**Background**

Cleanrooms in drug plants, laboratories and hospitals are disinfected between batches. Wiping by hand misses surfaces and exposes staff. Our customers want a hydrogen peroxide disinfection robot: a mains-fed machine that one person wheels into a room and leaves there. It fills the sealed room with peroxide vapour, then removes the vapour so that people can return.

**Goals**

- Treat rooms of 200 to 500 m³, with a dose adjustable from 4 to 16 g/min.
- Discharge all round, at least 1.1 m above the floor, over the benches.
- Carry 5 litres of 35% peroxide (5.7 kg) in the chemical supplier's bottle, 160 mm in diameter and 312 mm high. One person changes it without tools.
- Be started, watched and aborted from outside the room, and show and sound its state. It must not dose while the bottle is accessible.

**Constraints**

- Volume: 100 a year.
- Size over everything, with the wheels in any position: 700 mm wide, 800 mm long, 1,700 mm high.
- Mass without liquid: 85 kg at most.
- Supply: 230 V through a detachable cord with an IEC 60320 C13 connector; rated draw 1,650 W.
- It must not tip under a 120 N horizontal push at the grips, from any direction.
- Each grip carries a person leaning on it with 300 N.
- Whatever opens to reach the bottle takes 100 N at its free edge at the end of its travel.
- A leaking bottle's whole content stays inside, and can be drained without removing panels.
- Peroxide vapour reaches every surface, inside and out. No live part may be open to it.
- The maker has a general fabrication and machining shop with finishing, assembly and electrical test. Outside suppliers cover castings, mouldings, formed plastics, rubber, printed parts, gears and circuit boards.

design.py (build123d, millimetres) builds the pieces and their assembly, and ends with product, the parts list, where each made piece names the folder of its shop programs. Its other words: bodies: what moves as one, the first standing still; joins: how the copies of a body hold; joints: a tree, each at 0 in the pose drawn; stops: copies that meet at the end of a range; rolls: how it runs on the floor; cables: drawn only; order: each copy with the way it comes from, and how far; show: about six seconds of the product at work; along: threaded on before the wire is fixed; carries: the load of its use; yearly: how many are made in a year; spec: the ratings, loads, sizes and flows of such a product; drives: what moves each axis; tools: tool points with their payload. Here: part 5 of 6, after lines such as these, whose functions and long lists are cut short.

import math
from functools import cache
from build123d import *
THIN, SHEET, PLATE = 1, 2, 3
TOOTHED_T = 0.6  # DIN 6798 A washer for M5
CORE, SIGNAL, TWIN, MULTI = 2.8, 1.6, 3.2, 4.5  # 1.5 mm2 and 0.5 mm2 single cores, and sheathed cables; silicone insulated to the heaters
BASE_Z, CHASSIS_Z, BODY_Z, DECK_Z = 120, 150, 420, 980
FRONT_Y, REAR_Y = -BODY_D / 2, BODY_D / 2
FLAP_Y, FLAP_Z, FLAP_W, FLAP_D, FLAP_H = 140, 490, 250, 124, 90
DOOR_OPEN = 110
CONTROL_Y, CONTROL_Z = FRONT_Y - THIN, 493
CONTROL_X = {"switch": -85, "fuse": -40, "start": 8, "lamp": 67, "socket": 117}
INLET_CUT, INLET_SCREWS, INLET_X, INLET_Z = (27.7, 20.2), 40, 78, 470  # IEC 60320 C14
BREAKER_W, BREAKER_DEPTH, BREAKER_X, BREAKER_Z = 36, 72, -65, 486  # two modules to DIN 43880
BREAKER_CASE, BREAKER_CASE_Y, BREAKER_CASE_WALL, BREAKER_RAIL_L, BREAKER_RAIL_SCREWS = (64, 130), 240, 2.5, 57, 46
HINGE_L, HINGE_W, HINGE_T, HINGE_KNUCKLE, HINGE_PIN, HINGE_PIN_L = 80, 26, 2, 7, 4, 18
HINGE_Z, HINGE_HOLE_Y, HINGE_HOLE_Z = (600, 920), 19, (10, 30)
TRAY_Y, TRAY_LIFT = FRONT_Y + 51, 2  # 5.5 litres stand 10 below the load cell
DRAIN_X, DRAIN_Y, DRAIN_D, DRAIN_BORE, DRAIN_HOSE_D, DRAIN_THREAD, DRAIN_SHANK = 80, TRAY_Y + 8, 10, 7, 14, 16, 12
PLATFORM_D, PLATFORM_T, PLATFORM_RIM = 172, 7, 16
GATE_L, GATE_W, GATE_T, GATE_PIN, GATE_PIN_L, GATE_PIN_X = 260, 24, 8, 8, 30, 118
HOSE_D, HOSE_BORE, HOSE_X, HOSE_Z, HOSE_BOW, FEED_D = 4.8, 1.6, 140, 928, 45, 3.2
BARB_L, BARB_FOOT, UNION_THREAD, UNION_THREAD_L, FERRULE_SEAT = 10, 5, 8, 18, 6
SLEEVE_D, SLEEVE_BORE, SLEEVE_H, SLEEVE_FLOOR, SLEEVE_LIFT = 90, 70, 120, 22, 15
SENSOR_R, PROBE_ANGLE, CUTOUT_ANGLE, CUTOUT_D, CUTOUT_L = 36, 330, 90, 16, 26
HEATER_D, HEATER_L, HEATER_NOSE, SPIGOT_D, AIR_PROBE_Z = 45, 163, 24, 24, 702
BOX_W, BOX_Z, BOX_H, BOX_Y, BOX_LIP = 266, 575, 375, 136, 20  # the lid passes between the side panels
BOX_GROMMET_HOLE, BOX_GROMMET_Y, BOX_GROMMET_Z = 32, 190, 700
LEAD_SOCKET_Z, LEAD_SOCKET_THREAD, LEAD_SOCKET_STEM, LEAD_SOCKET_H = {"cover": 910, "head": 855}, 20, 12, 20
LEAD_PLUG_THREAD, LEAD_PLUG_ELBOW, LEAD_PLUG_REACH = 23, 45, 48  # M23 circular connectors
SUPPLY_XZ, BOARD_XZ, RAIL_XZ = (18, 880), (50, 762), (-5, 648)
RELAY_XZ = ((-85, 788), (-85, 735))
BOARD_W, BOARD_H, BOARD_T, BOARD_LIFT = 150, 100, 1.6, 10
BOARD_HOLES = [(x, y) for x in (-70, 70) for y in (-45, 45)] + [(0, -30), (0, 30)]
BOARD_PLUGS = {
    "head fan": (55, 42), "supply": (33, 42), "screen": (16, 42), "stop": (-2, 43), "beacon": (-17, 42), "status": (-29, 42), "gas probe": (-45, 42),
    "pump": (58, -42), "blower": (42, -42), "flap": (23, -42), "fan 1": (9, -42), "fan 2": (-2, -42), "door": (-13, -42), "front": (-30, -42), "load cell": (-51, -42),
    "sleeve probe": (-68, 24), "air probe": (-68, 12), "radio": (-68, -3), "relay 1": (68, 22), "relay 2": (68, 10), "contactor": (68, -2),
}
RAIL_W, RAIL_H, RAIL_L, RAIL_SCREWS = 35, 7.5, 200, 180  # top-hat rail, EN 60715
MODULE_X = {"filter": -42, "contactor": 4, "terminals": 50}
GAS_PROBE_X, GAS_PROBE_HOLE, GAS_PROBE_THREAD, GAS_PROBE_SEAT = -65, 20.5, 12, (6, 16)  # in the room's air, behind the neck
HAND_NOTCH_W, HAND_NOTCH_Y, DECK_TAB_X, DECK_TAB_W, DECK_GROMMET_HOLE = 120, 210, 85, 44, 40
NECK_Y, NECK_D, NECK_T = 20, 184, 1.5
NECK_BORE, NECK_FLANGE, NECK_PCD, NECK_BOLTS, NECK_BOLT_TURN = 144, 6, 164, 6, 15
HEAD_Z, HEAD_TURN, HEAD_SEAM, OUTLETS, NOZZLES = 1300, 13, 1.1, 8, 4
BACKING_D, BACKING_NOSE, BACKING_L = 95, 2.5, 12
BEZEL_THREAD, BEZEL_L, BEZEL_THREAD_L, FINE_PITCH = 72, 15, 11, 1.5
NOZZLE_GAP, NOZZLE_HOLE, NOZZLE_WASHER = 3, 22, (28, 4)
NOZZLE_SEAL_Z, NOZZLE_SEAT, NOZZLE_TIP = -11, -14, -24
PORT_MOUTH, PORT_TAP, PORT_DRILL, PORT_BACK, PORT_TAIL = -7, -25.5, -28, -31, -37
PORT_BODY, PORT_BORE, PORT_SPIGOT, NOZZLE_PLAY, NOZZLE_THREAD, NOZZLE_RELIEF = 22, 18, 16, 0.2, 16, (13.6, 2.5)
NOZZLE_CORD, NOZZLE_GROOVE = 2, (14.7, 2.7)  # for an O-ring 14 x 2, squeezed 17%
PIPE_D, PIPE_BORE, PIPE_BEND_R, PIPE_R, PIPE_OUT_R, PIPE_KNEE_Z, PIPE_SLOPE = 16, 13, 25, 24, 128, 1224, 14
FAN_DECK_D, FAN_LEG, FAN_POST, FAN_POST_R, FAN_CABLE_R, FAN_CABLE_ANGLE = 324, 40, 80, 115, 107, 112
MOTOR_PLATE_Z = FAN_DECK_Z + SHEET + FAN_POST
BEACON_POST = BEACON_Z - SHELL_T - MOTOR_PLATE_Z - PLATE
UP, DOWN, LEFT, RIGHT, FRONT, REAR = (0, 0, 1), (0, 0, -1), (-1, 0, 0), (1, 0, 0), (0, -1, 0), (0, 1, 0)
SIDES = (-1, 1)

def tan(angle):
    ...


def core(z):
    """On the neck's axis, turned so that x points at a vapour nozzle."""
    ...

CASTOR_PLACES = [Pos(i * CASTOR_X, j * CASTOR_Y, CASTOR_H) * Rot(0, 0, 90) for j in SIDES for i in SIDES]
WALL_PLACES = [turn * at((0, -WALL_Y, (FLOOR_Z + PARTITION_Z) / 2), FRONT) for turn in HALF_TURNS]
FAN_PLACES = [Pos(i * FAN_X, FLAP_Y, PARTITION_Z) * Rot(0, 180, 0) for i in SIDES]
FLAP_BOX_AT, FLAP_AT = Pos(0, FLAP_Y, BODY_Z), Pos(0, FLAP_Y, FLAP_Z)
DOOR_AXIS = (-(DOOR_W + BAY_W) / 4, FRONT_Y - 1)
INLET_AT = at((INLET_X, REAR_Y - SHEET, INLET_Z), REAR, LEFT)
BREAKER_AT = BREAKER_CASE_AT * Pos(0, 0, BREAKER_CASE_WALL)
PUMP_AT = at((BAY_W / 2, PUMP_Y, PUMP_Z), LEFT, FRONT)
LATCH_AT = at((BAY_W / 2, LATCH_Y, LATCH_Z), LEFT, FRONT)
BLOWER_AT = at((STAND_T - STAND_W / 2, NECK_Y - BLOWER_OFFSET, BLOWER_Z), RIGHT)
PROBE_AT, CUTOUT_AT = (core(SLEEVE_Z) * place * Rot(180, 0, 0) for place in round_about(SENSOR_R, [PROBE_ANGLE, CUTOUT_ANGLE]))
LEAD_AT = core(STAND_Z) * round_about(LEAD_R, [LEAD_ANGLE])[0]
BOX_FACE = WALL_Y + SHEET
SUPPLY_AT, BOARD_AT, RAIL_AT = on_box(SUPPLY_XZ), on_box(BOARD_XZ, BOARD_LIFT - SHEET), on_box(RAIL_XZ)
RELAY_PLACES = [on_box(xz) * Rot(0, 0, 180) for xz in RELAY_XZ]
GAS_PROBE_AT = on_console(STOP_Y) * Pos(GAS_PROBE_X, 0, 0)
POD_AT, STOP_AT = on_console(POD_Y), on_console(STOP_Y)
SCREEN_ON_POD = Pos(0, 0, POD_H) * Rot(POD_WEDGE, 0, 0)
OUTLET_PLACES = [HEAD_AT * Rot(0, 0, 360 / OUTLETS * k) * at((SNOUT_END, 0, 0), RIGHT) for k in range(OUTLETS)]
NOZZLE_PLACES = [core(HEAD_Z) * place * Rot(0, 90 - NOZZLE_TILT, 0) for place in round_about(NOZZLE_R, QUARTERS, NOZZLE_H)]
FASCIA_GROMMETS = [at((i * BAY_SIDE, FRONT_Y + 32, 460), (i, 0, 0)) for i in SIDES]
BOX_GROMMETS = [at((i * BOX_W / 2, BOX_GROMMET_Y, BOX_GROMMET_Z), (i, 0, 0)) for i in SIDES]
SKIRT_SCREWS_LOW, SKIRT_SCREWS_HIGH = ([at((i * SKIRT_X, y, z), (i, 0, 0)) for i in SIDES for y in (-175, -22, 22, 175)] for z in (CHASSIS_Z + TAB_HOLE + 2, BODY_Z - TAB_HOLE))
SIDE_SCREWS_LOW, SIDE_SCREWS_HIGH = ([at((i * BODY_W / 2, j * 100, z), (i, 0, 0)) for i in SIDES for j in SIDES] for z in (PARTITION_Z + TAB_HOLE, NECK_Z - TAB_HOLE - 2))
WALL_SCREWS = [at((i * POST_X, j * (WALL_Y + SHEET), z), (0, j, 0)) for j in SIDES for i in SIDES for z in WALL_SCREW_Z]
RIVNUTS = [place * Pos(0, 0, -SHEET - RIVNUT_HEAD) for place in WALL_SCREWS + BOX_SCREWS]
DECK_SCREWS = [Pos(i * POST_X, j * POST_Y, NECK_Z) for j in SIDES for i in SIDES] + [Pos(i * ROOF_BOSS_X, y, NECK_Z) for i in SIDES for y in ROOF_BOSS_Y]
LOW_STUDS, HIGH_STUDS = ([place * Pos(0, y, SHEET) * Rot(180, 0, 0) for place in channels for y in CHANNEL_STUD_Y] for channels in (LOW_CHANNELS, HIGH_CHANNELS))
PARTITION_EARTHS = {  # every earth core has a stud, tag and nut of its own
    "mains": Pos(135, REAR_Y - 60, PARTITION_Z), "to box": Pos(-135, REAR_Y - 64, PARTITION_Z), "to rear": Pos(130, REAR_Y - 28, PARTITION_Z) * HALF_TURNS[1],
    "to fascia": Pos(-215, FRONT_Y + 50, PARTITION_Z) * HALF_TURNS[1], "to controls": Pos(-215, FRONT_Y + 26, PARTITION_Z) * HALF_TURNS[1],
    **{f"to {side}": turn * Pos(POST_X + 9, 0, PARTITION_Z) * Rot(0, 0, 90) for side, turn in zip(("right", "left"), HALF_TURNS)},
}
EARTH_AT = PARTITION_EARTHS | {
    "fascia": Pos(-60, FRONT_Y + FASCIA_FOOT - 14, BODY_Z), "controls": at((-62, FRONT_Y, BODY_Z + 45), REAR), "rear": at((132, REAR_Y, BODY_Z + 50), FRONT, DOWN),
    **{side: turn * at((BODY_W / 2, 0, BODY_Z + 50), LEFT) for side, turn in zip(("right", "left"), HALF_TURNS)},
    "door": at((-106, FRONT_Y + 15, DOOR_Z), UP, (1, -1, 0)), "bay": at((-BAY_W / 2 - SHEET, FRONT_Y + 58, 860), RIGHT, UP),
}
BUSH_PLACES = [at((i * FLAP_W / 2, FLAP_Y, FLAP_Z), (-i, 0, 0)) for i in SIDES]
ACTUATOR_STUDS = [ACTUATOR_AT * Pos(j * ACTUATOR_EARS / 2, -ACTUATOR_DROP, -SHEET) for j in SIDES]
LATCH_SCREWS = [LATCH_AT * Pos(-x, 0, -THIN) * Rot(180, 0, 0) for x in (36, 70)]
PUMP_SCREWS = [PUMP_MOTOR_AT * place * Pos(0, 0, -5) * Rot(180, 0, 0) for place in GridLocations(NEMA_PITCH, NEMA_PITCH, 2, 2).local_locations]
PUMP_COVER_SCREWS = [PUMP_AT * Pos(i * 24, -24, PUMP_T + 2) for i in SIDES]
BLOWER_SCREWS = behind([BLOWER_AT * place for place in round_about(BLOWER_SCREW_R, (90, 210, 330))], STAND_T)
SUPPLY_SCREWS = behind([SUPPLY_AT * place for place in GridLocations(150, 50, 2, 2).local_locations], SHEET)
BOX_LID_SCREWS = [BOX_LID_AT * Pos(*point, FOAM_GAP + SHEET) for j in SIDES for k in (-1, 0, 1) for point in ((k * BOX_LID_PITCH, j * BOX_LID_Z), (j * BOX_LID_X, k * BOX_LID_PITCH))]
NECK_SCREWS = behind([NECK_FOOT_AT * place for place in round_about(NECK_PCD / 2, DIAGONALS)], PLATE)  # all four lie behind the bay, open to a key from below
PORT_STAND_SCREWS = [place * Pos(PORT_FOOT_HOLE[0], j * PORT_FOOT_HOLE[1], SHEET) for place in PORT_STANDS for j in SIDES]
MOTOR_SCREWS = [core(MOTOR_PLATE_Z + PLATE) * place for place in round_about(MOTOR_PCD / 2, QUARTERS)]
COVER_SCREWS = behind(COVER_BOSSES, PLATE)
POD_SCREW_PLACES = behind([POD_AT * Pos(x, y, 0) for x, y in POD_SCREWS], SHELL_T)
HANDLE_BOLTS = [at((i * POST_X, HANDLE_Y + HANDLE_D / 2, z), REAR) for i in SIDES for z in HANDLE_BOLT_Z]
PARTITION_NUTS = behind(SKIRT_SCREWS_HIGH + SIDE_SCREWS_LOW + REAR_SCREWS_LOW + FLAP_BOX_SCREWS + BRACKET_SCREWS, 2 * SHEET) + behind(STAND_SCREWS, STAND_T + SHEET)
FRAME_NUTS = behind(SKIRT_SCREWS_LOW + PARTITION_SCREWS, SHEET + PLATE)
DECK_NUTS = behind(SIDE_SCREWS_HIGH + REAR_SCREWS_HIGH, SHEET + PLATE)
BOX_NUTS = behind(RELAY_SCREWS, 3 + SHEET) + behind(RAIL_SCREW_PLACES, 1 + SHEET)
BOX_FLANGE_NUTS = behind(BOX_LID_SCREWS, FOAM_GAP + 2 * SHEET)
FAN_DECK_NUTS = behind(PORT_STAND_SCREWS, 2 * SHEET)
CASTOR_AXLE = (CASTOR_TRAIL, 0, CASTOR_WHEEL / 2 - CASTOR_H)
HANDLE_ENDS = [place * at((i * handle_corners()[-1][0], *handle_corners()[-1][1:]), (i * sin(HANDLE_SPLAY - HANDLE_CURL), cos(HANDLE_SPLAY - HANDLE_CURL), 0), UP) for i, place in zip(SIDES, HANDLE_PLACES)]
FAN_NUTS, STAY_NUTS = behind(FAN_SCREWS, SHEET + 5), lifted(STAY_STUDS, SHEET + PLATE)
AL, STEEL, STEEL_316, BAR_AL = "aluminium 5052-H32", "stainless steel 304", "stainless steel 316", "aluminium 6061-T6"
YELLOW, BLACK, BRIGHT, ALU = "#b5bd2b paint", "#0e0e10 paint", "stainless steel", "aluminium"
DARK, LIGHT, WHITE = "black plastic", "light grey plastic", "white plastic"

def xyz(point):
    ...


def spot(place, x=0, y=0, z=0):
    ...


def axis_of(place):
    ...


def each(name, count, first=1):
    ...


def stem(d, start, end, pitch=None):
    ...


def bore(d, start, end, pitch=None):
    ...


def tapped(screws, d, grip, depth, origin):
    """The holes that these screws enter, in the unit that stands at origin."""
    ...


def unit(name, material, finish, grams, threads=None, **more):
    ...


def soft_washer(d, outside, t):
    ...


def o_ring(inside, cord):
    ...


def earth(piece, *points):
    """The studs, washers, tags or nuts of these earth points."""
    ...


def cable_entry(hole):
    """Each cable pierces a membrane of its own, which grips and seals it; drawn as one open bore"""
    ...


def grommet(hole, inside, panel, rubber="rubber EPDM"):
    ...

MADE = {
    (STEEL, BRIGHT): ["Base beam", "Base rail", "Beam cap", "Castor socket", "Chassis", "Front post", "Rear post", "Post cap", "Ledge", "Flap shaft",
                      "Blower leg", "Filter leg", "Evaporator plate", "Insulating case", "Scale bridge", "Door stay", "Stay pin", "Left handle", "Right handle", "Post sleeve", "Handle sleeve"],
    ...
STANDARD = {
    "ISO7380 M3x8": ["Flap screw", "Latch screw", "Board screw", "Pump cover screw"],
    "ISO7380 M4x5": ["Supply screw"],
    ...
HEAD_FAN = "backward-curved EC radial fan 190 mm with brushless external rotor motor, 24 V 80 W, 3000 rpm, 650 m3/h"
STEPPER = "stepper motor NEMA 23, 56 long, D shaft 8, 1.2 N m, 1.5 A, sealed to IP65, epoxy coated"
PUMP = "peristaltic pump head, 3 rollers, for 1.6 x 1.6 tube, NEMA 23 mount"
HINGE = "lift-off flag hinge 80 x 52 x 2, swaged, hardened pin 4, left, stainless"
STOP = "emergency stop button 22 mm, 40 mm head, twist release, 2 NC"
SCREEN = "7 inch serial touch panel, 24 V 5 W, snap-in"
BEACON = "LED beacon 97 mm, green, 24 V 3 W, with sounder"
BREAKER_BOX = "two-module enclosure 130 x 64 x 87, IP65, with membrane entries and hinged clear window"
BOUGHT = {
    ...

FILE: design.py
    "Tray drain": unit("self-sealing quick coupling socket, panel mount M16 x 1.5, barb for 10 bore hose, polypropylene with FKM seals", "PP", DARK, 14, stem(DRAIN_THREAD, 0, -DRAIN_SHANK, 1.5)),
    "Drain nut": unit("panel nut M16 x 1.5", STEEL_316, BRIGHT, 3.5, bore(DRAIN_THREAD, 0, 4, 1.5)),
    "Pump motor": unit(STEPPER, "steel", "#26282b paint", 720),
    "Pump motor shaft": unit(STEPPER, STEEL, BRIGHT, 26),
    "Pump head": unit(PUMP, "PPS-GF40", WHITE, 85, tapped(PUMP_SCREWS, 4, 5 + THIN, 9, PUMP_AT) + tapped(PUMP_COVER_SCREWS, 3, 2, 8, PUMP_AT)),
    "Pump rotor": unit(PUMP, STEEL, BRIGHT, 55),
    "Pump cover": unit(PUMP, "PC", "clear", 10),
    "Dosing tube": unit("peristaltic pump tube 1.6 x 4.8, platinum-cured silicone, 490 long", "silicone", "#ece6cf rubber", 9, tube=HOSE_D),
    "Tube clip": unit("spring band hose clip 4.8, stainless", STEEL_316, BRIGHT, 0.3),
    "Feed tube": unit("PTFE tube 1.6 x 3.2, 220 long", "PTFE", WHITE, 3, tube=FEED_D, flexible=True),
    "Bulkhead union": unit("bulkhead union M8 x 1, 1.6 hose barb to 3.2 ferrule port, 316", STEEL_316, BRIGHT, 11, stem(UNION_THREAD, 0, -UNION_THREAD_L, 1)),
    "Union nut": unit("panel nut M8 x 1", STEEL, BRIGHT, 3, bore(UNION_THREAD, 0, 4, 1)),
    "Main switch": unit("rectangular rocker switch 32 x 25, cut-out 30.2 x 22.2, 2-pole, 16 A, IP65, panel 0.8 to 1.3", "PA6", DARK, 15),
    "Fuse holder": unit("panel fuse holder 5 x 20 with fuse T 10 A 250 V, IP67", "bakelite", DARK, 9, stem(12.5, 0, -12, 1)),
    "Fuse holder nut": unit("panel nut M12.5 x 1", "PA6", DARK, 1, bore(12.5, 0, 3, 1)),
    "Start button": unit("panel push button 22 mm, momentary, flush, 5 A", STEEL, BRIGHT, 30, stem(22, 0, -16, 1)),
    "Start button washer": unit("toothed earthing washer for a 22 mm bush, stainless", STEEL, BRIGHT, 1),
    "Start button nut": unit("panel nut M22 x 1", STEEL, BRIGHT, 4, bore(22, 0, 3, 1)),
    "Ready lamp": unit("panel indicator lamp 16 mm, LED, 24 V DC", STEEL, BRIGHT, 21, stem(16, 0, -14, 1)),
    "Detector socket": unit("circular panel socket 16 mm, 4 poles, 5 A", "zinc", "chrome", 9, stem(16, 0, -12, 1)),
    "Panel washer": unit("toothed earthing washer for a 16 mm bush, stainless", STEEL, BRIGHT, 0.6),
    "Panel nut": unit("panel nut M16 x 1", STEEL, BRIGHT, 2, bore(16, 0, 2.5, 1)),
    "Hinge bay leaf": unit(f"{HINGE}, pin leaf", STEEL, BRIGHT, 28),
    "Hinge door leaf": unit(f"{HINGE}, socket leaf", STEEL, BRIGHT, 22),
    "Latch strike": unit("self-adhesive steel strike 12 x 1.2 for a magnetic latch", "stainless steel 430", BRIGHT, 1),
    "Push latch": unit("magnetic push-to-open latch 40 N, 20 mm throw", "ABS", DARK, 28, tapped(LATCH_SCREWS, 3, THIN, 8, LATCH_AT)),
    "Door sensor": unit("magnetic reed sensor M8, normally open, 30 V 0.5 A, 10 mm range", STEEL, BRIGHT, 12, stem(8, 0, -20, 1)),
    "Door sensor nut": unit("panel nut M8 x 1", STEEL, BRIGHT, 3, bore(8, 0, 4, 1)),
    "Box grommet": cable_entry(BOX_GROMMET_HOLE),
    "Lead socket": unit("circular panel socket M23, 19 poles, 8 A, IP67, coded, M20 bush", "zinc", "nickel", 45,
                        stem(LEAD_SOCKET_THREAD, 0, -LEAD_SOCKET_STEM, 1.5) + stem(LEAD_PLUG_THREAD, 8, LEAD_SOCKET_H, 1)),
    "Lead socket nut": unit("panel nut M20 x 1.5", STEEL, BRIGHT, 6, bore(LEAD_SOCKET_THREAD, 0, 4, 1.5)),
    "Lead plug": unit("angled circular plug M23, 19 poles, 8 A, IP67, coded, with multi-hole gland", "zinc", "nickel", 125, bore(LEAD_PLUG_THREAD, LEAD_SOCKET_H / 2, LEAD_SOCKET_H, 1)),
    "Box lid spacer": unit("aluminium round spacer 8 x 4.3 x 2, plain", "aluminium", ALU, 0.2),
    "Power supply": unit("enclosed power supply 24 V 350 W, 14.6 A, 215 x 115 x 30", "aluminium", ALU, 760, tapped(SUPPLY_SCREWS, 4, SHEET, 4, SUPPLY_AT)),
    "Heater relay": unit("solid state relay 25 A, 24 to 380 V AC, control 3 to 32 V DC", "PBT-GF30", DARK, 103),
    "Mounting rail": unit(f"top-hat rail 35 x 7.5, EN 60715, {RAIL_L} long", "steel", "zinc steel", 71),
    "Residual-current breaker": unit("residual-current breaker RCBO, 2-pole, C 10 A, 30 mA, 230 V, rail mount", "PA6", LIGHT, 210),
    "Breaker case": unit(BREAKER_BOX, "PC", LIGHT, 72),
    "Breaker rail": unit(f"top-hat rail 35 x 7.5, EN 60715, {BREAKER_RAIL_L} long", "steel", "zinc steel", 20),
    "Breaker cover": unit(BREAKER_BOX, "PC", LIGHT, 38),
    "Breaker window": unit(BREAKER_BOX, "PC", "clear", 24),
    "Mains filter": unit("mains filter 250 V 10 A, rail mount", "PA6", LIGHT, 190),
    "Heater contactor": unit("installation contactor 25 A, 2-pole, coil 24 V DC 4 W, rail mount", "PA6", LIGHT, 220),
    "Earth terminal block": unit("earth terminal block, 5 ways, 4 mm2, rail mount", "PA6", "#7db53a plastic", 70),
    "Gas probe": unit("plug-in peroxide, humidity and temperature sensor probe, 24 V, M12 connector", STEEL_316, BRIGHT, 85, bore(GAS_PROBE_THREAD, *GAS_PROBE_SEAT, 1)),
    "Gas probe socket": unit("panel socket M12, 4 poles, IP67, M20 bush", STEEL_316, BRIGHT, 55, stem(20, 0, -16, 1.5) + stem(GAS_PROBE_THREAD, *GAS_PROBE_SEAT, 1)),
    "Gas probe nut": unit("panel nut M20 x 1.5", STEEL, BRIGHT, 6, bore(20, 0, 4, 1.5)),
    "Radio module": unit("Wi-Fi serial module 2.4 GHz with inner antenna, 5 to 36 V, 1 W, TTL port, self-adhesive case", "ABS", DARK, 25),
    "Deck grommet": grommet(DECK_GROMMET_HOLE, 32, PLATE),
    "Touch screen": unit(SCREEN, "ABS", LIGHT, 420),
    "Touch screen glass": unit(SCREEN, "glass", "#10161c plastic", 33),
    "Status bar": unit("self-adhesive LED light bar 96 x 12, 24 V 1 W", "PC", "#15181a plastic", 4),
    "Emergency stop body": unit(STOP, "PA6", DARK, 14, stem(22, 0, -13, 1.5)),
    "Emergency stop head": unit(STOP, "PA6", "#c0281e plastic", 14),
    "Emergency stop nut": unit("panel nut M22 x 1.5", "PA6", DARK, 4, bore(22, 0, 6, 1.5)),
    "Emergency stop contacts": unit(STOP, "PA6", DARK, 28),
    "Handle plug": unit("domed weld-in end cap for tube 28 x 2, stainless", STEEL, BRIGHT, 45),
    "Fan leg": unit("hexagon spacer M6 x 40, male and female, stainless", STEEL, BRIGHT, 26, stem(6, 0, -12) + bore(6, FAN_LEG, FAN_LEG - 14)),
    "Vapour hose": unit("convoluted PTFE hose 13 x 16 with plain cuffs, 515 long, 260 C, bend radius 25", "PTFE", WHITE, 75, tube=PIPE_D, flexible=True),
    "Pipe lagging": unit("silicone foam insulating sleeve 16 x 24, 200 C", "silicone", "#b5502e rubber", 42),
    "Socket lagging": unit("silicone foam insulating sleeve 22 x 34, 22 long, 200 C", "silicone", "#b5502e rubber", 4),
    "Vapour hose clip": unit("constant-tension worm-drive hose clip 12-22 with wave spring liner, band 9, stainless", STEEL, BRIGHT, 11),  # the spring follows the PTFE as it swells and creeps
    "Nozzle washer": soft_washer(PORT_BORE, *NOZZLE_WASHER),
    "Nozzle seal": o_ring(PORT_BORE - 2 * NOZZLE_CORD, NOZZLE_CORD),
    "Seam tape": unit("self-adhesive closed-cell foam tape 3 x 1.5, grey", "foam", "#b9bbb5 plastic", 0.1),
    "Fan grommet": grommet(20, 15, SHEET),
    "Inlet ring": unit("inlet ring for a 190 mm radial fan", "aluminium", ALU, 50),
    "Fan post": unit("hexagon spacer M6 x 80, female ends, stainless", STEEL, BRIGHT, 48, bore(6, 0, 14) + bore(6, FAN_POST, FAN_POST - 14)),
    "Head fan stator": unit(HEAD_FAN, "aluminium", ALU, 520, tapped(MOTOR_SCREWS, 4, PLATE, 6.5, core(MOTOR_PLATE_Z))),
    "Head fan impeller": unit(HEAD_FAN, "PP-GF30", DARK, 480),
    "Beacon post": unit(f"hexagon spacer M4 x {BEACON_POST}, male and female, stainless", STEEL, BRIGHT, 17, stem(4, 0, -6) + bore(4, BEACON_POST, BEACON_POST - 14)),
    "Beacon base": unit(BEACON, "ABS", "#b9bbb5 plastic", 150),
    "Beacon lens": unit(BEACON, "PC", "#0f8a4a plastic", 95),
    "Side grille": unit("snap-in louvred vent grille 150 x 150, cut-out 125, with filter mat", "ABS", DARK, 110),  # the mat is not drawn
    "Mains inlet": unit("IEC appliance inlet C14, 10 A, IP54, screw flange", "PA6", DARK, 11),
    "Inlet boot": unit("silicone terminal boot for a C14 inlet, three lead holes", "silicone", "black rubber", 6),
    "Switch boot": unit("silicone terminal boot for a 30 x 22 rocker switch, four lead holes", "silicone", "black rubber", 6.4),
    "Fuse boot": unit("silicone terminal boot 10 x 20 for a fuse holder, end and side lead holes", "silicone", "black rubber", 1.6),
    "Start boot": unit("silicone terminal boot 18 x 21, one lead hole", "silicone", "black rubber", 3.2),
    "Lamp boot": unit("silicone terminal boot 16 x 16, one lead hole", "silicone", "black rubber", 2.2),
    "Socket boot": unit("silicone terminal boot 16 x 11, one lead hole", "silicone", "black rubber", 1.7),
    "Socket cap": unit("silicone sealing cap with strap for a 16 mm panel socket", "silicone", "black rubber", 1.1),
}
PIECES = {name: {"folder": name.lower().replace(" ", "_"), "material": material, "finish": finish} for (material, finish), names in MADE.items() for name in names}
PIECES["Outlet bezel"]["threads"] = stem(BEZEL_THREAD, -BEZEL_L, BEZEL_THREAD_L - BEZEL_L, FINE_PITCH)
PIECES["Backing ring"]["threads"] = bore(BEZEL_THREAD, BACKING_NOSE, BACKING_NOSE - BACKING_L, FINE_PITCH)
PIECES["Vapour nozzle"]["threads"] = stem(NOZZLE_THREAD, NOZZLE_TIP, NOZZLE_SEAT - NOZZLE_RELIEF[1], FINE_PITCH)
PIECES["Nozzle socket"]["threads"] = bore(NOZZLE_THREAD, NOZZLE_SEAT, PORT_TAP, FINE_PITCH)
PIECES |= {name: {"bought": standard, "finish": BRIGHT} for standard, names in STANDARD.items() for name in names} | BOUGHT


def joined(how, pieces, hosts):
    """Joins the pieces to their hosts, an equal share to each."""
    pieces, hosts = ([names] if isinstance(names, str) else names for names in (pieces, hosts))
    return [[piece, hosts[k * len(hosts) // len(pieces)], how] for k, piece in enumerate(pieces)]


POSTS, HANDLES = each("Front post", 2) + each("Rear post", 2), ["Left handle-1", "Right handle-1"]
FLANGE_NUTS = each("Box nut", len(BOX_NUTS + BOX_FLANGE_NUTS), len(BOX_NUTS) + 1)
JOINS = [
    *[[rail, beam, "weld"] for rail in each("Base rail", 2) for beam in each("Base beam", 2)],
    *joined("weld", each("Beam cap", 4), each("Base beam", 2)),
    *joined("weld", each("Castor socket", 4), each("Base beam", 2)),
    *joined("weld", each("Base beam", 2) + each("Base rail", 2) + POSTS, "Chassis-1"),
    *joined("weld", each("Post cap", 4), POSTS),
    *joined("weld", each("Post sleeve", 4), POSTS[:2]),  # these welds, and those of the handle sleeves, are dressed flush
    *joined("weld", ["Front post-2", "Rear post-2", "Front post-1", "Rear post-1"], each("Ledge", 2)),
    *joined("weld", each("Frame nut", 8), "Chassis-1"),
    *joined("weld", each("Frame nut", 12, 9), ["Ledge-2", "Ledge-1"]),
    *joined("crimp", each("Rivet nut", 8), POSTS),
    *joined("crimp", each("Rivet nut", 12, 9), POSTS[2:]),
    *joined("press", each("Channel stud", 12), each("Cassette channel", 4)),  # clinch nuts, studs and standoffs are pressed in until the sheet flows into their undercut
    *joined("glue", each("Plenum gasket", 2), each("Plenum wall", 2)),
    *joined("press", each("Partition nut", len(PARTITION_NUTS)) + earth("stud", *PARTITION_EARTHS), "Partition-1"),
    *joined("glue", "Flap seal-1", "Flap blade-1"),
    *joined("press", each("Flap bush", 2) + each("Actuator stud", 2), "Flap housing-1"),
    *joined("weld", ["Insulating case-1", "Blower leg-1", "Filter leg-1"], "Evaporator plate-1"),
    *joined("clamp", "Band heater-1", "Flash sleeve-1"),
    *joined("press", "Wool liner-1", "Insulating case-1"),  # it springs out against the case; drawn as fitted
    *joined("press", "Lid seal-1", "Manifold lid-1"),  # stretched 1.5% into its groove, squeezed 17%
    *joined("press", "Case cover-1", "Manifold lid-1"),
    *joined("press", ["Cut-out boot-1", "Inlet boot-1"], ["Thermal cut-out-1", "Mains inlet-1"]),  # stretched on
    *joined("press", ["Switch boot-1", "Fuse boot-1", "Start boot-1", "Lamp boot-1", "Socket boot-1", "Socket cap-1"],
            ["Main switch-1", "Fuse holder-1", "Start button-1", "Ready lamp-1", "Detector socket-1", "Detector socket-1"]),  # stretched on
    *joined("press", ["Air heater-1", "Blower housing-1"], "Air coupler-1"),  # pushed on, and gripped only once the clips are tight
    *joined("clamp", each("Hose clip", 2), "Air coupler-1"),
    *joined("press", "Carrier filter-1", "Blower housing-1"),
    *joined("weld", ["Spill tray-1", "Bay roof-1", "Bottle yoke-1", "Hinge bar-1", *earth("stud", "bay")], "Bay wall-1"),
    *joined("weld", each("Roof boss", 4), "Bay roof-1"),
    *joined("weld", each("Gate pin", 2), "Bottle yoke-1"),
    *joined("rests", "Bottle gate-1", "Bottle yoke-1"),
    *joined("weld", each("Bridge stud", 2), "Spill tray-1"),  # all round their heads, so that the tray stays tight
    *joined("weld", "Drain stub-1", "Spill tray-1"),
    *joined("press", ["Drain stub-1", "Tray drain-1"], "Drain hose-1"),  # stretched over the barbs
    *joined("clamp", each("Drain clip", 2), "Drain hose-1"),
    *joined("weld", "Overload nut-1", "Scale bridge-1"),
    *joined("press", "Bottle bail-1", "Bottle-1"),
    *joined("rests", "Bottle-1", "Bottle platform-1"),
    *joined("press", ["Coupling plug-1", "Bulkhead union-1"], "Dosing tube-1"),  # stretched over the barbs
    *joined("clamp", each("Tube clip", 2), "Dosing tube-1"),
    *joined("crimp", each("Ferrule nut", 2), "Feed tube-1"),  # each nut closes its ferrule on the tube, and can be undone
    *joined("press", "Pump rotor-1", "Pump motor shaft-1"),  # a push fit on the shaft's flat, kept on by the cover
    *joined("press", each("Fascia nut", 2) + earth("stud", "fascia"), "Fascia-1"),
    *joined("weld", "Control barrier-1", "Fascia-1"),
    *joined("press", earth("stud", "controls"), "Control plate-1"),
    *joined("press", earth("stud", "rear", "right", "left"), ["Rear panel-1", *each("Side panel", 2)]),
    *joined("press", each("Breaker nut", 2), "Breaker bracket-1"),
    *joined("snap", "Main switch-1", "Control plate-1"),
    *joined("weld", each("Door stile", 2), "Door-1"),
    *joined("glue", ["Glazing tape-1", "Door magnet-1"], "Door-1"),
    *joined("glue", "Latch strike-1", "Door stile-2"),
    *joined("press", each("Hinge nut", 4) + each("Stay stud", 2) + earth("stud", "door"), "Door-1"),
    *joined("glue", "Window pane-1", "Glazing tape-1"),
    *joined("press", each("Box nut", len(BOX_NUTS)) + each("Board standoff", len(BOARD_HOLES)), "Electrical box-1"),
    *joined("press", FLANGE_NUTS, "Box flange-1"),
    *joined("weld", "Box flange-1", "Electrical box-1"),
    *joined("glue", "Box gasket-1", "Box lid-1"),
    *joined("snap", ["Mains filter-1", "Heater contactor-1", "Earth terminal block-1"], "Mounting rail-1"),
    *joined("press", each("Deck nut", len(DECK_NUTS)), "Deck-1"),
    *joined("weld", ["Neck foot-1", "Neck flange-1"], "Neck-1"),
    *joined("glue", each("Cover boss", 4) + ["Neck collar-1", "Nameplate-1", "Status bar-1", "Radio module-1"], "Top cover-1"),
    *joined("snap", "Touch screen-1", "Screen pod-1"),
    *joined("glue", "Touch screen glass-1", "Touch screen-1"),
    *joined("weld", each("Handle plug", 2), HANDLES),
    *joined("weld", each("Handle sleeve", 4), HANDLES),
    *joined("press", each("Vapour hose", NOZZLES), each("Hose nipple", NOZZLES)),  # warmed and stretched over the barbs
    *joined("press", each("Vapour hose", NOZZLES), each("Nozzle socket", NOZZLES)),
    *joined("weld", each("Nozzle socket", NOZZLES), each("Nozzle stand", NOZZLES)),
    *joined("press", each("Fan deck nut", len(FAN_DECK_NUTS)), "Fan deck-1"),
    *joined("press", each("Nozzle seal", NOZZLES), each("Vapour nozzle", NOZZLES)),  # stretched into its groove
    *joined("clamp", each("Vapour hose clip", 2 * NOZZLES), 2 * each("Vapour hose", NOZZLES)),
    *joined("press", each("Pipe lagging", NOZZLES), each("Vapour hose", NOZZLES)),
    *joined("press", each("Pipe lagging", NOZZLES) + each("Socket lagging", NOZZLES), 2 * each("Nozzle socket", NOZZLES)),
    *joined("press", each("Beacon post nut", 4), "Motor plate-1"),
    ["Beacon lens-1", "Beacon base-1", "snap"],
    *joined("glue", each("Backing ring", OUTLETS) + each("Seam tape", OUTLETS), "Lower shell-1"),
    *joined("glue", each("Outlet guard", OUTLETS), each("Outlet bezel", OUTLETS)),
    *joined("snap", each("Side grille", 4), each("Side panel", 2)),
    *joined("snap", "Residual-current breaker-1", "Breaker rail-1"),
]


def hinge(name, moves, point, axis, on="frame", **more):
    return {"name": name, "type": "hinge", "on": on, "moves": moves, "at": xyz(point), "axis": xyz(axis), **more}


def drive(joint, fixed, moving, rated, peak, rpm):
    return {"joint": joint, "by": [fixed, moving], "rated": rated, "peak": peak, "speed": 6 * rpm}


CORNERS = ["front left", "front right", "rear left", "rear right"]
BODIES = {
    "frame": ["Chassis-1"],
    **{f"{corner} fork": [f"Castor fork-{k}"] for k, corner in enumerate(CORNERS, 1)},
    **{f"{corner} wheel": [f"Castor wheel-{k}"] for k, corner in enumerate(CORNERS, 1)},
    "door": ["Door-1", *each("Door stile", 2), "Glazing tape-1", "Window pane-1", "Door stay-1", "Latch strike-1", *each("Hinge door leaf", 2), "Door magnet-1",
             *each("Hinge screw", 4), *each("Hinge nut", 4), *each("Stay stud", 2), *each("Door nut", 2), *[earth(piece, "door")[0] for piece in ("stud", "washer", "tag", "nut")]],
    "head impeller": ["Head fan impeller-1"],
    "pump rotor": ["Pump motor shaft-1", "Pump rotor-1"],
    "flap": ["Flap shaft-1", "Flap seal-1", "Flap blade-1", "Flap actuator hub-1", *each("Flap screw", 3)],
    "left fan rotor": ["Aeration fan rotor-1"],
    "right fan rotor": ["Aeration fan rotor-2"],
    "blower impeller": ["Blower impeller-1"],
}
JOINTS = [
    *[hinge(f"{corner} swivel", f"{corner} fork", place.position, UP) for corner, place in zip(CORNERS, CASTOR_PLACES)],
    *[hinge(f"{corner} axle", f"{corner} wheel", spot(place, *CASTOR_AXLE), RIGHT, f"{corner} fork") for corner, place in zip(CORNERS, CASTOR_PLACES)],
    hinge("door", "door", (*DOOR_AXIS, HINGE_Z[0]), DOWN, range=[0, DOOR_OPEN], holds_by=["Latch strike-1", "Push latch-1"]),  # a push of 3 mm past shut frees the latch, which throws the finger notch clear
    hinge("head fan", "head impeller", core(MOTOR_PLATE_Z).position, DOWN),  # clockwise from above, so that the blades trail
    hinge("dosing pump", "pump rotor", PUMP_AT.position, RIGHT),
    hinge("air flap", "flap", FLAP_AT.position, RIGHT, range=[0, 90]),
    hinge("left aeration fan", "left fan rotor", FAN_PLACES[0].position, DOWN),  # both clockwise from above, to blow up through the flap
    hinge("right aeration fan", "right fan rotor", FAN_PLACES[1].position, DOWN),
    hinge("carrier blower", "blower impeller", BLOWER_AT.position, RIGHT),
]
DRIVES = [
    drive("head fan", "Head fan stator-1", "Head fan impeller-1", 0.2, 0.4, 3000),
    drive("dosing pump", "Pump motor-1", "Pump motor shaft-1", 0.5, 0.8, 100),
    drive("air flap", "Flap actuator-1", "Flap actuator hub-1", 2, 2.5, 1.5),
    drive("left aeration fan", "Aeration fan frame-1", "Aeration fan rotor-1", 0.03, 0.06, 4000),
    drive("right aeration fan", "Aeration fan frame-2", "Aeration fan rotor-2", 0.03, 0.06, 4000),
    drive("carrier blower", "Blower housing-1", "Blower impeller-1", 0.014, 0.028, 26000),
]


# ---------------------------------------------------------------- order of assembly
def put(names, way=UP, travel=60, path=None):
    return {"put": [names] if isinstance(names, str) else list(names), **({"path": path} if path else {"from": xyz(way), "travel": travel})}


def from_outside(names, places, first_move):
    """Copies that come in from the nearer side of the frame."""
    return [put([name for name, place in zip(names, places) if place.position.X * i > 0], path=[first_move, [i * 120, 0, 0]]) for i in SIDES]


def fit(name, places, travel=25, first=1, sign=1):
    """One step for each direction that these copies come from, which is the z of their places."""
    ways = {}
    for k, place in enumerate(places, first):
        ways.setdefault(tuple(xyz(Vector(axis_of(place)) * sign)), []).append(f"{name}-{k}")
    return [put(names, way, travel) for way, names in ways.items()]


def earth_stack(way, *points, travel=60):
    return [put(earth(piece, *points), way, travel) for piece in ("washer", "tag", "nut")]


def laid(names, how="threaded"):
    """Hoses, and the spring bands that are opened to go round them."""
    return {"put": [names] if isinstance(names, str) else names, "in_place": how}


def bench(name, steps, way=UP, travel=60, path=None):
    """Built aside, then put in as one."""
    return [{"group": name, "steps": [{"put": steps[0]["put"]}, *steps[1:]]}, put(f"@{name}", way, travel, path)]


def channel(k, studs, way):
    first = 3 * k - 2
    return bench(f"channel {k}", [put(f"Cassette channel-{k}"), *fit("Channel stud", studs[:3], first=first, sign=-1)], way)


FRAME_STEPS = [
    {"put": ["Base beam-1"]}, put(each("Base rail", 2), REAR), put("Base beam-2", REAR),
    put(["Beam cap-1", "Beam cap-3"], LEFT), put(["Beam cap-2", "Beam cap-4"], RIGHT), put(each("Castor socket", 4), DOWN),
    put("Chassis-1"), put(POSTS), put(each("Post cap", 4)), put(each("Post sleeve", 4), FRONT), put("Ledge-1", RIGHT), put("Ledge-2", LEFT),
    *fit("Frame nut", FRAME_NUTS, 10), *fit("Rivet nut", RIVNUTS),
    *[put([f"Castor head-{k}", f"Castor fork-{k}", f"Castor wheel-{k}"], DOWN) for k in range(1, 5)],
    *channel(1, LOW_STUDS, UP), *channel(2, LOW_STUDS, UP), put(each("Channel nut", 6), DOWN), put("Tray drain-1", DOWN), put("Drain nut-1"),
]
FLAP_STEPS = [
    put("Flap housing-1"), *fit("Actuator stud", ACTUATOR_STUDS, sign=-1), *fit("Flap bush", BUSH_PLACES), put("Flap shaft-1", RIGHT, 310),
    put("Flap blade-1"), put(each("Flap screw", 3)), put("Flap seal-1"),
    put(["Flap actuator-1", "Flap actuator hub-1"], RIGHT), put(each("Actuator nut", 2), RIGHT),
]
PARTITION_STEPS = [
    put("Partition-1"), *fit("Partition nut", PARTITION_NUTS, 10), put(earth("stud", *PARTITION_EARTHS), DOWN), put("Partition grommet-1"),
    *channel(3, HIGH_STUDS, DOWN), *channel(4, HIGH_STUDS, DOWN), put(each("Channel nut", 8, 7)),
    *[put([f"Aeration fan frame-{k}", f"Aeration fan rotor-{k}"], DOWN) for k in (1, 2)], put(each("Fan screw", 8)),
    *[put([f"Fan nut-{k}" for k, place in enumerate(FAN_NUTS, 1) if (place.position.Y - FLAP_Y) * j > 0], path=[[0, 0, -12], [0, j * 25, 0]]) for j in SIDES],
    *bench("flap", FLAP_STEPS, UP, 120), put("Flap housing front-1", FRONT), put(each("Flap housing screw", 4)), *earth_stack(UP, *PARTITION_EARTHS),
    put("Mains inlet-1", REAR), put(each("Inlet screw", 2), REAR), put(each("Inlet nut", 2), FRONT, 30), put("Inlet boot-1", FRONT, 30),
    *bench("breaker bracket", [put("Breaker bracket-1"), put(each("Breaker nut", 2), FRONT)]), put(each("Bracket screw", 2)),
    put("Breaker case-1", REAR, 70), put("Breaker rail-1", REAR), put(each("Breaker case screw", 2), REAR), put("Residual-current breaker-1", REAR), put(["Breaker cover-1", "Breaker window-1"], REAR),
]
FASCIA_STEPS = [
    put("Fascia-1"), put("Control barrier-1", REAR), put(earth("stud", "fascia"), DOWN), put(each("Fascia nut", 2), UP, 120), *earth_stack(UP, "fascia", travel=120),
    *bench("control plate", [put("Control plate-1"), put(earth("stud", "controls"), FRONT)], FRONT),
    put(["Main switch-1", "Fuse holder-1", "Start button-1", "Ready lamp-1", "Detector socket-1"], FRONT), put(["Start button washer-1", *each("Panel washer", 2)], REAR),
    put(["Fuse holder nut-1", "Start button nut-1", *each("Panel nut", 2)], REAR), *earth_stack(REAR, "controls"),
    put(["Switch boot-1", "Fuse boot-1", "Start boot-1", "Lamp boot-1", "Socket boot-1"], REAR), put("Socket cap-1", FRONT),
]
EVAPORATOR_STEPS = [
    put("Evaporator plate-1"), put(["Blower leg-1", "Filter leg-1"], DOWN), put("Insulating case-1"), put("Heater lead grommet-1", UP, 160), put(each("Sleeve spacer", 3), UP, 160),
    *bench("flash sleeve", [put("Flash sleeve-1"), put("Band heater-1", DOWN, 90), put("Heater sealing ring-1", DOWN), put("Air heater-1", DOWN, 80), put(["Temperature probe-1", "Thermal cut-out-1"], DOWN)], UP, 340),
    put(each("Sleeve screw", 3), DOWN, 30), put("Cut-out boot-1", DOWN, 30), put("Temperature probe-2", path=[[15, 0, 0], [0, 0, -20], [0, 60, 0]]), put("Wool liner-1", UP, 160),
    *bench("lid", [put("Manifold lid-1"), put("Lid seal-1", DOWN)]), put(each("Lid screw", 4)),
    put("Case cover-1"), put(["Injector sealing ring-1", *each("Fitting sealing ring", NOZZLES)]), put(each("Hose nipple", NOZZLES)), put("Drip injector-1", UP, 90), put(each("Vapour hose clip", NOZZLES)),
    *bench("coupler", [put("Air coupler-1"), put("Hose clip-1", DOWN), put("Hose clip-2")], DOWN),
    put(["Blower housing-1", "Blower impeller-1"], DOWN, 140), *fit("Blower screw", BLOWER_SCREWS), put("Carrier filter-1", RIGHT, 90),
]
SCALE_STEPS = [
    put("Scale bridge-1"), put("Overload nut-1", DOWN), put("Load cell-1"), put(each("Cell screw", 2), DOWN), put("Overload screw-1", DOWN), put("Overload lock nut-1", DOWN),
    put("Bottle platform-1"), put(each("Platform screw", 2)),
]
BAY_STEPS = [
    put("Bay wall-1"), put("Spill tray-1", UP, 560), put([*each("Bridge stud", 2), "Drain stub-1"], DOWN),
    *bench("yoke", [put("Bottle yoke-1"), put(each("Gate pin", 2))], FRONT, 260), put("Bay roof-1"), put(each("Roof boss", 4)), put(["Hinge bar-1", *earth("stud", "bay")], LEFT),
    *earth_stack(RIGHT, "bay"),
    put(each("Hinge bay leaf", 2), FRONT), put(each("Hinge screw", 8, 5), RIGHT), put("Bulkhead union-1", FRONT, 240), put("Union nut-1", REAR),
    *fit("Harness grommet", FASCIA_GROMMETS), put("Bay grommet-1", REAR),
    *bench("scale", SCALE_STEPS, path=[[0, 0, 120], [0, -250, 0]]), put(each("Bridge nut", 2), path=[[0, 0, 120], [0, -250, 0]]),
    put(["Pump motor-1", "Pump motor shaft-1"], RIGHT), put(["Pump head-1", "Pump rotor-1", "Pump cover-1"], LEFT), put(each("Pump screw", 4), RIGHT),
    put(each("Pump cover screw", 2), LEFT), put("Push latch-1", FRONT, 100), put(each("Latch screw", 2), RIGHT), put("Door sensor-1", LEFT), put("Door sensor nut-1", RIGHT),
]
BOX_STEPS = [
    put("Electrical box-1"), *fit("Box nut", BOX_NUTS, 10), put(each("Board standoff", len(BOARD_HOLES)), FRONT),
    *bench("box flange", [put("Box flange-1"), put(FLANGE_NUTS, FRONT, 10)], REAR), *fit("Box grommet", BOX_GROMMETS),
    put("Power supply-1", REAR, 100), put(each("Supply screw", 4), FRONT), put([*each("Heater relay", 2), "Mounting rail-1"], REAR, 100), put(each("Gear screw", 6), REAR),
    put(["Mains filter-1", "Heater contactor-1", "Earth terminal block-1"], REAR, 100),
    put("Controller board-1", REAR, 100), put(each("Board screw", len(BOARD_HOLES)), REAR), put(each("Lead socket", 2), RIGHT), put(each("Lead socket nut", 2), LEFT, 20),
]
DOOR_STEPS = [
    put("Door-1"), put(each("Hinge nut", 4), RIGHT, 10), put(each("Stay stud", 2)), put(earth("stud", "door"), DOWN), put(each("Door stile", 2), REAR), *earth_stack(UP, "door"),
    put(["Glazing tape-1", "Latch strike-1", "Door magnet-1"], REAR), put("Window pane-1", REAR),
    put("Door stay-1", path=[[0, 0, -11], [0, 60, 0]]), put(each("Door nut", 2), path=[[0, 0, -8], [0, 100, 0]]),
    put(each("Hinge door leaf", 2), LEFT), put(each("Hinge screw", 4), LEFT),
]
DECK_STEPS = [
    put("Deck-1"), *fit("Deck nut", DECK_NUTS, 10), put("Stay pin screw-1"), put("Stay pin-1", DOWN), put("Deck grommet-1"),
    *bench("neck", [put("Neck-1"), put("Neck foot-1", DOWN), put("Neck flange-1")]), put(each("Neck screw", len(NECK_SCREWS)), DOWN),
]
COVER_STEPS = [
    put("Top cover-1"), put(each("Cover boss", 4), DOWN), put("Screen pod-1", axis_of(POD_AT)), *fit("Pod screw", POD_SCREW_PLACES),
    put(["Touch screen-1", "Touch screen glass-1"], axis_of(POD_AT * SCREEN_ON_POD)), put(["Nameplate-1", "Status bar-1"], FRONT),
    put(["Emergency stop body-1", "Emergency stop head-1"], axis_of(STOP_AT)), *fit("Emergency stop nut", [STOP_AT], sign=-1), *fit("Emergency stop contacts", [STOP_AT], sign=-1),
    *fit("Gas probe socket", [GAS_PROBE_AT]), *fit("Gas probe nut", [GAS_PROBE_AT], sign=-1), *fit("Gas probe", [GAS_PROBE_AT]), put("Radio module-1", DOWN),
]
HANDLE_STEPS = [
    *[step for k, (handle, end) in enumerate(zip(HANDLES, HANDLE_ENDS), 1)
      for step in bench(f"handle {k}", [put(handle), put(f"Handle plug-{k}", axis_of(end)), put(each("Handle sleeve", 2 * k, 2 * k - 1), REAR)], UP, 200)],
    *from_outside(each("Handle bolt", 4), HANDLE_BOLTS, [0, 80, 0]), put(each("Handle nut", 4), FRONT),
]
FAN_STEPS = [
    put("Motor plate-1"), put(each("Beacon post nut", 4), DOWN), put(["Head fan stator-1", "Head fan impeller-1"], DOWN), put(each("Motor screw", 4)), put(each("Beacon post", 4)),
]
FAN_DECK_STEPS = [  # the four upper hose joints are made and leak tested here, in the open; the lagging goes on over the hoses' free ends
    put("Fan deck-1"), put(each("Fan deck nut", len(FAN_DECK_NUTS)), DOWN, 10),
    *[step for k, place in enumerate(NOZZLE_PLACES, 1) for step in bench(f"nozzle stand {k}", [put(f"Nozzle stand-{k}"), put(f"Nozzle socket-{k}", axis_of(place), 40)])],
    put(each("Nozzle stand screw", len(PORT_STAND_SCREWS))), put("Fan grommet-1"), put(each("Fan post", 4)), put(each("Fan post screw", 4), DOWN),
    *fit("Vapour hose clip", NOZZLE_PLACES, 30, first=NOZZLES + 1, sign=-1), laid(each("Vapour hose", NOZZLES)), laid(each("Pipe lagging", NOZZLES)),
    *fit("Socket lagging", NOZZLE_PLACES, 30),
]
HEAD_STEPS = [
    put("Lower shell-1"), put("Clamp ring-1", UP, 120), put(each("Fan leg", NECK_BOLTS), UP, 130),
    put(each("Backing ring", OUTLETS)), put(each("Seam tape", OUTLETS)),
    *bench("fan deck", FAN_DECK_STEPS, UP, 480),  # the hoses go down the neck, and are clipped on their nipples through the cabinet's open sides
    put("Inlet ring-1", UP, 120), put(each("Fan deck screw", NECK_BOLTS)), *bench("head fan", FAN_STEPS, UP, 110), put(each("Fan post screw", 8, 5)),
    put("Upper shell-1", UP, 90),
    *[step for k, place in enumerate(NOZZLE_PLACES, 1)
      for step in bench(f"nozzle {k}", [put(f"Vapour nozzle-{k}"), *[put(f"Nozzle {ring}-{k}", -Vector(axis_of(place)), 40) for ring in ("washer", "seal")]], axis_of(place), 50)],
    *[put(f"Outlet collar-{k}", path=[xyz(Vector(axis_of(place)) * 8), [0, 0, 130]]) for k, place in enumerate(OUTLET_PLACES, 1)],
    *[step for k, place in enumerate(OUTLET_PLACES, 1) for step in bench(f"outlet {k}", [put(f"Outlet bezel-{k}"), put(f"Outlet guard-{k}", -Vector(axis_of(place)))], axis_of(place))],
    put("Beacon base-1"), put(each("Beacon screw", 4)), put("Beacon lens-1", UP, 70),
]
REAR_STEPS = [put("Rear panel-1"), put(earth("stud", "rear"), REAR), *earth_stack(FRONT, "rear")]

SKIN_STEPS = [
    put(each("Catalyst bed", 2), FRONT, 520), put(each("Particle filter", 2), FRONT, 520),
    *[step for k, place in enumerate(WALL_PLACES, 1)
      for step in bench(f"plenum wall {k}", [put(f"Plenum wall-{k}"), put(f"Plenum gasket-{k}", -Vector(axis_of(place)))], path=[xyz(Vector(axis_of(place)) * 4), [550, 0, 0]])],
    *fit("Plenum screw", WALL_SCREWS),
    put("Skirt-1", FRONT, 280), put("Skirt-2", REAR, 280), *fit("Skirt screw", SKIRT_SCREWS_LOW + SKIRT_SCREWS_HIGH),
    *[step for k, side, way, inside in ((1, "right", RIGHT, LEFT), (2, "left", LEFT, RIGHT))
      for step in bench(f"side {k}", [put(f"Side panel-{k}"), put([*each("Side grille", 2 * k, 2 * k - 1), *earth("stud", side)], way), *earth_stack(inside, side)], way, 130)],
    *fit("Side screw", SIDE_SCREWS_LOW + SIDE_SCREWS_HIGH),
    *bench("box lid", [put("Box lid-1"), put("Box gasket-1", FRONT), *fit("Box lid spacer", BOX_LID_SCREWS, sign=-1)], path=[[0, 30, 0], [0, 0, -25], [0, 80, 0]]),
    *fit("Box lid screw", BOX_LID_SCREWS), *bench("rear", REAR_STEPS, REAR, 80), put(each("Rear screw", 4), REAR),
]
ORDER = [
    *FRAME_STEPS,
    *bench("partition", PARTITION_STEPS, UP, 610), put(each("Partition screw", 4)),
    *bench("evaporator", EVAPORATOR_STEPS, UP, 570), put(each("Stand screw", 4)),
    *bench("bay", BAY_STEPS, UP, 570), put(each("Bay nut", 4)), put("Drain clip-1", DOWN, 25), put("Drain clip-2", UP, 25), laid("Drain hose-1"),
    *bench("fascia", FASCIA_STEPS, FRONT), put(each("Fascia screw", 2), DOWN),
    *bench("bottle", [put("Bottle-1"), put("Bottle cap-1", UP, 360), put(["Coupling socket-1", "Coupling plug-1"]), put("Bottle bail-1", UP, 80)], path=[[0, 0, PLATFORM_RIM + 3], [0, -250, 0]]),
    put("Bottle gate-1", path=[[0, 0, GATE_PIN_L], [0, -5, 0], [-10, 0, 0], [0, -80, 0]]),
    laid("Dosing tube-1"), laid(each("Tube clip", 2), "opened"), put("Ferrule nut-1", REAR, 20), put("Ferrule nut-2"), laid("Feed tube-1"),
    *bench("electrical box", BOX_STEPS, REAR, 150), put(each("Box screw", 4), REAR),
    *bench("door", DOOR_STEPS, path=[[0, 0, HINGE_PIN_L + 2], [2, 0, 0], [0, -120, 0]]),  # hung on its pins before the deck brings the stay pin
    *bench("deck", DECK_STEPS), put(each("Deck screw", len(DECK_SCREWS))),
    *bench("top cover", COVER_STEPS, UP, 220), *from_outside(each("Cover screw", 4), COVER_SCREWS, [0, 0, -45]), put("Neck collar-1", UP, 100),
    *HANDLE_STEPS, *HEAD_STEPS, put(each("Lead plug", 2), RIGHT, 15), *SKIN_STEPS,
]


# ---------------------------------------------------------------- wiring
BROWN, BLUE, EARTH, RED_CORE, BLACK_CORE, SHEATH, BRAID = "#6b3f1d rubber", "#1f56c4 rubber", "#8fbf1f rubber", "#c0281e rubber", "black rubber", "grey rubber", "white rubber"
LANE_X, CROSS_Y, BOX_LANE_Y = 190, 108, BOX_GROMMET_Y
SIDE_LOOP, REAR_LOOP = 150, 220  # each panel's earth core is long enough to stand the panel beside the machine


def run(d, finish, *corners):
    """A cable through these corners, bent at a little over three diameters."""
    points = [Vector(corner) for corner in corners]
    ways = [(b - a).normalized() for a, b in zip(points, points[1:])]
    through = [(points[0], ways[0])]
    for corner, into, out in zip(points[1:], ways, ways[1:]):
        cut = 3.3 * d * tan(into.get_angle(out) / 2)
        through += [(corner - into * cut, into), (corner + out * cut, out)]
    return {"d": d, "finish": finish, "through": [["frame", xyz(point), xyz(way)] for point, way in [*through, (points[-1], ways[-1])]]}


def on_tag(point, along=0, up=0):
    """At the barrel of an earth point's tag, or further along it."""
    return spot(EARTH_AT[point], -18 - along, 0, SHEET + TOOTHED_T + 1.5 + up)


def door_bond():
    """A fine-stranded earth lead that runs up beside the hinges and twists as the door swings. Its 20 mm of slack is not drawn"""
    bend, way = 3.3 * CORE, -EARTH_AT["door"].x_axis.direction
    return {"d": CORE, "finish": EARTH, "through": [
        ["door", xyz(on_tag("door")), xyz(way)], ["door", xyz(on_tag("door", bend)), xyz(way)], ["door", xyz(on_tag("door", 2 * bend, bend)), list(UP)],
        ["frame", xyz(on_tag("bay", 52, 12)), list(UP)], ["frame", xyz(on_tag("bay")), list(UP)]]}


def plug(name, to_y=BOX_LANE_Y):
    """From a plug on the controller straight out of the board."""
    start = spot(BOARD_AT, *BOARD_PLUGS[name], BOARD_T)
    return [start, (start.X, to_y, start.Z)]


def pole(module, x, end, out=14):
    """From the top (1) or bottom (-1) terminal of a rail module."""
    x, z = MODULE_X[module] + x, RAIL_XZ[1] + end * 42
    return [(x, BOX_Y + 27, z), (x, BOX_Y + 27, z + end * out)]


def faced(point, to_y):
    """From a terminal that faces the rear."""
    return [point, (Vector(point).X, to_y, Vector(point).Z)]


def back(corners):
    return corners[::-1]


def supply_terminal(k, to_y):
    return faced(spot(SUPPLY_AT, 98, -11.75 + (k - 4) * 9.5, 17), to_y)


def relay_terminal(k, i, j, to_y):
    return faced(spot(RELAY_PLACES[k], i * 24.3, j * 12.7, 17.5), to_y)


def through_box(k, dy, dz, lane=LANE_X):
    """Out of the electrical box through one of its grommets, to the lane beside it."""
    x, y, z = BOX_GROMMETS[k].position
    return [(math.copysign(BOX_W / 2 - 10, x), y + dy, z + dz), (math.copysign(lane, x), y + dy, z + dz)]


def to_fascia(side, lane, dy, dz, x, z, end_y):
    """Forward along a lane, through a harness grommet and onto the back of a control."""
    y, low = FASCIA_GROMMETS[0].position.Y + dy, FASCIA_GROMMETS[0].position.Z + dz
    return [(side * lane, y, low), (x, y, low), (x, TRAY_Y - 3, low + 8.5), (x, TRAY_Y - 3, z), (x, end_y, z)]


def breaker_pole(x, end, out):
    """From a line (1) or load (-1) terminal of the residual-current breaker."""
    return [spot(BREAKER_AT, -x, end * reach, 27) for reach in (42, 42 + out)]


def inlet_pin(x, z, to_y):
    return [spot(INLET_AT, x, z, -24), (INLET_X - x, to_y, INLET_Z + z)]


def mains():
    switch, fuse, tab_y, low = CONTROL_X["switch"], CONTROL_X["fuse"], CONTROL_Y + 26, FASCIA_GROMMETS[0].position.Z
    tag, box_tag, front_tag, bond_tag, rear_tag = (on_tag(point) for point in ("mains", "to box", "fascia", "to fascia", "rear"))
    cut_in, cut_out = (spot(CUTOUT_AT, 0, j * 6, CUTOUT_L + 9) for j in SIDES)
    lead, heater = spot(LEAD_AT, z=SLEEVE_LIFT + 2), (0, NECK_Y + HEATER_D / 2, 620)
    front_y, under = BOX_FACE - 10, RAIL_XZ[1] - 56

    def to_heater(lane, dy, dz, x, z):
        out = through_box(0, dy, dz, lane)
        return [*out, (-lane, CROSS_Y + dy, out[1][2]), (-lane, CROSS_Y + dy, z), (x, CROSS_Y + dy, z)]

    def to_air_heater(lane, dy, dz, z):
        return [*to_heater(lane, dy, dz, 0, heater[2] + z), Vector(heater) + (0, 0, z)]

    def to_band_heater(lane, dy, dz, x, z):
        return [*to_heater(lane, dy, dz, lead.X + x, z), (lead.X + x, lead.Y + x, z), lead + (x, x, 0)]

    def from_switch(lane, d, z, x):
        out = back(through_box(0, 7, d, lane))
        inlet = back(pole("filter", x, 1, out[1][2] - RAIL_XZ[1] - 42))
        return [*back(to_fascia(-1, lane, d, -4, switch + 10, CONTROL_Z + z, tab_y)), (-lane, out[0][1], low - 4), *out, (inlet[0][0], out[1][1], out[1][2]), *inlet]

    def to_breaker(pin, x, y):
        start = inlet_pin(pin, -2, y)
        return [*start, (INLET_X - 30, *start[1][1:]), *back(breaker_pole(x, 1, 46))]

    def from_breaker(x, lane):
        return [*breaker_pole(x, -1, lane + BREAKER_X - 42), (-lane, 180, low + 4)]

    return [
        run(CORE, EARTH, *inlet_pin(0, 2, tag.Y), on_tag("mains", 20), tag),
        *[run(CORE, EARTH, on_tag(f"to {panel}"), on_tag(f"to {panel}", SIDE_LOOP), on_tag(panel, SIDE_LOOP, 4.5), on_tag(panel)) for panel in ("right", "left")],
        run(CORE, EARTH, on_tag("to rear"), on_tag("to rear", 14), on_tag("to rear", 14, rear_tag.Z + REAR_LOOP - BODY_Z), on_tag("rear", REAR_LOOP, 4.5), rear_tag),
        run(CORE, EARTH, box_tag, (-LANE_X + 22, box_tag.Y, box_tag.Z), (-LANE_X + 22, 212, 450), (-LANE_X + 22, 212, 540), (-LANE_X + 22, BOX_LANE_Y + 3, 580), *back(through_box(0, 3, -8, LANE_X - 22)),
            (22 - BOX_W / 2, front_y, RAIL_XZ[1] + 20), (MODULE_X["terminals"], front_y, RAIL_XZ[1] + 20), (MODULE_X["terminals"], front_y, under), *back(pole("terminals", 0, -1))),
        run(CORE, EARTH, bond_tag, on_tag("to fascia", 12), (bond_tag.X + 12, FASCIA_GROMMETS[0].position.Y, low - 7), (-136, FASCIA_GROMMETS[0].position.Y, low - 7),
            on_tag("fascia", 26, 8), on_tag("fascia", 14), front_tag),
        run(CORE, EARTH, on_tag("to controls"), on_tag("to controls", 11), on_tag("to controls", 11, low - BODY_Z - 2), on_tag("to controls", 62, low - BODY_Z - 2), on_tag("controls", 22), on_tag("controls")),
        run(CORE, BROWN, *to_breaker(-7, -9, REAR_Y - 52)), run(CORE, BLUE, *to_breaker(7, 9, REAR_Y - 46)),
        run(CORE, BROWN, *from_breaker(-9, LANE_X + 8), *to_fascia(-1, LANE_X + 8, -2, 4, fuse, CONTROL_Z, CONTROL_Y + 28)),
        run(CORE, BROWN, (fuse - 5, CONTROL_Y + 22, CONTROL_Z), (fuse - 20, CONTROL_Y + 22, CONTROL_Z), (fuse - 20, TRAY_Y - 10, CONTROL_Z + 16), (switch, TRAY_Y - 10, CONTROL_Z + 5.5), (switch, tab_y, CONTROL_Z + 5.5)),
        run(CORE, BLUE, *from_breaker(9, LANE_X + 4), *to_fascia(-1, LANE_X + 4, 2, 4, switch, CONTROL_Z - 5.5, tab_y)),
        run(CORE, BROWN, *from_switch(LANE_X - 4, 1, 5.5, -15)), run(CORE, BLUE, *from_switch(LANE_X - 8, 4, -5.5, 15)),
        *[run(CORE, finish, *pole("filter", 15 * i, -1, 16 + 2 * i), *back(pole("contactor", 12 * i, -1, 16 + 2 * i))) for i, finish in zip(SIDES, (BROWN, BLUE))],
        *[run(CORE, finish, *pole("filter", 15 * i, -1, 22), (MODULE_X["filter"] + 15 * i, front_y - 4 * k, under - 8), (MODULE_X["filter"] + 15 * i, front_y - 4 * k, RELAY_XZ[0][1]), *back(supply_terminal(k, front_y - 4 * k)))
          for k, (i, finish) in enumerate(zip(SIDES, (BROWN, BLUE)))],
        run(CORE, EARTH, *pole("terminals", -9, 1, 22), *back(pole("filter", 0, 1, 22))),
        run(CORE, EARTH, *pole("terminals", -18, 1), (MODULE_X["terminals"] - 18, front_y + 4, RAIL_XZ[1] + 56), *back(supply_terminal(2, front_y + 4))),
        run(CORE, BROWN, *pole("contactor", -12, 1, 13), (MODULE_X["contactor"] - 12, 186, RAIL_XZ[1] + 55), *back(relay_terminal(1, -1, -1, 186))),
        run(CORE, BROWN, *relay_terminal(1, -1, -1, 172), *back(relay_terminal(0, -1, -1, 172))),
        run(CORE, BROWN, *relay_terminal(0, -1, 1, BOX_LANE_Y - 6), *to_air_heater(LANE_X - 16, -6, 4, 8)),
        run(CORE, BRAID, *relay_terminal(1, -1, 1, BOX_LANE_Y - 2), *to_heater(LANE_X - 20, -2, 8, cut_in.X, 680), (cut_in.X, cut_in.Y, 680), cut_in),
        run(CORE, BRAID, cut_out, (cut_out.X, cut_out.Y, 672), (lead.X - 1.2, cut_out.Y, 672), (lead.X - 1.2, lead.Y - 1.2, 672), lead + (-1.2, -1.2, 0)),
        run(CORE, BLUE, *pole("contactor", 12, 1, 12), (MODULE_X["contactor"] + 12, BOX_LANE_Y - 7, 702), *to_air_heater(LANE_X - 12, -7, 0, 0)),
        run(CORE, BRAID, *pole("contactor", 12, 1, 16), (MODULE_X["contactor"] + 12, BOX_LANE_Y + 2, 706), *to_band_heater(LANE_X - 24, 2, 5, 1.2, 664)),
        run(CORE, EARTH, *pole("terminals", 0, 1, 10), (MODULE_X["terminals"], BOX_LANE_Y - 3, 700), *to_air_heater(LANE_X, -3, -5, -8)),
    ]
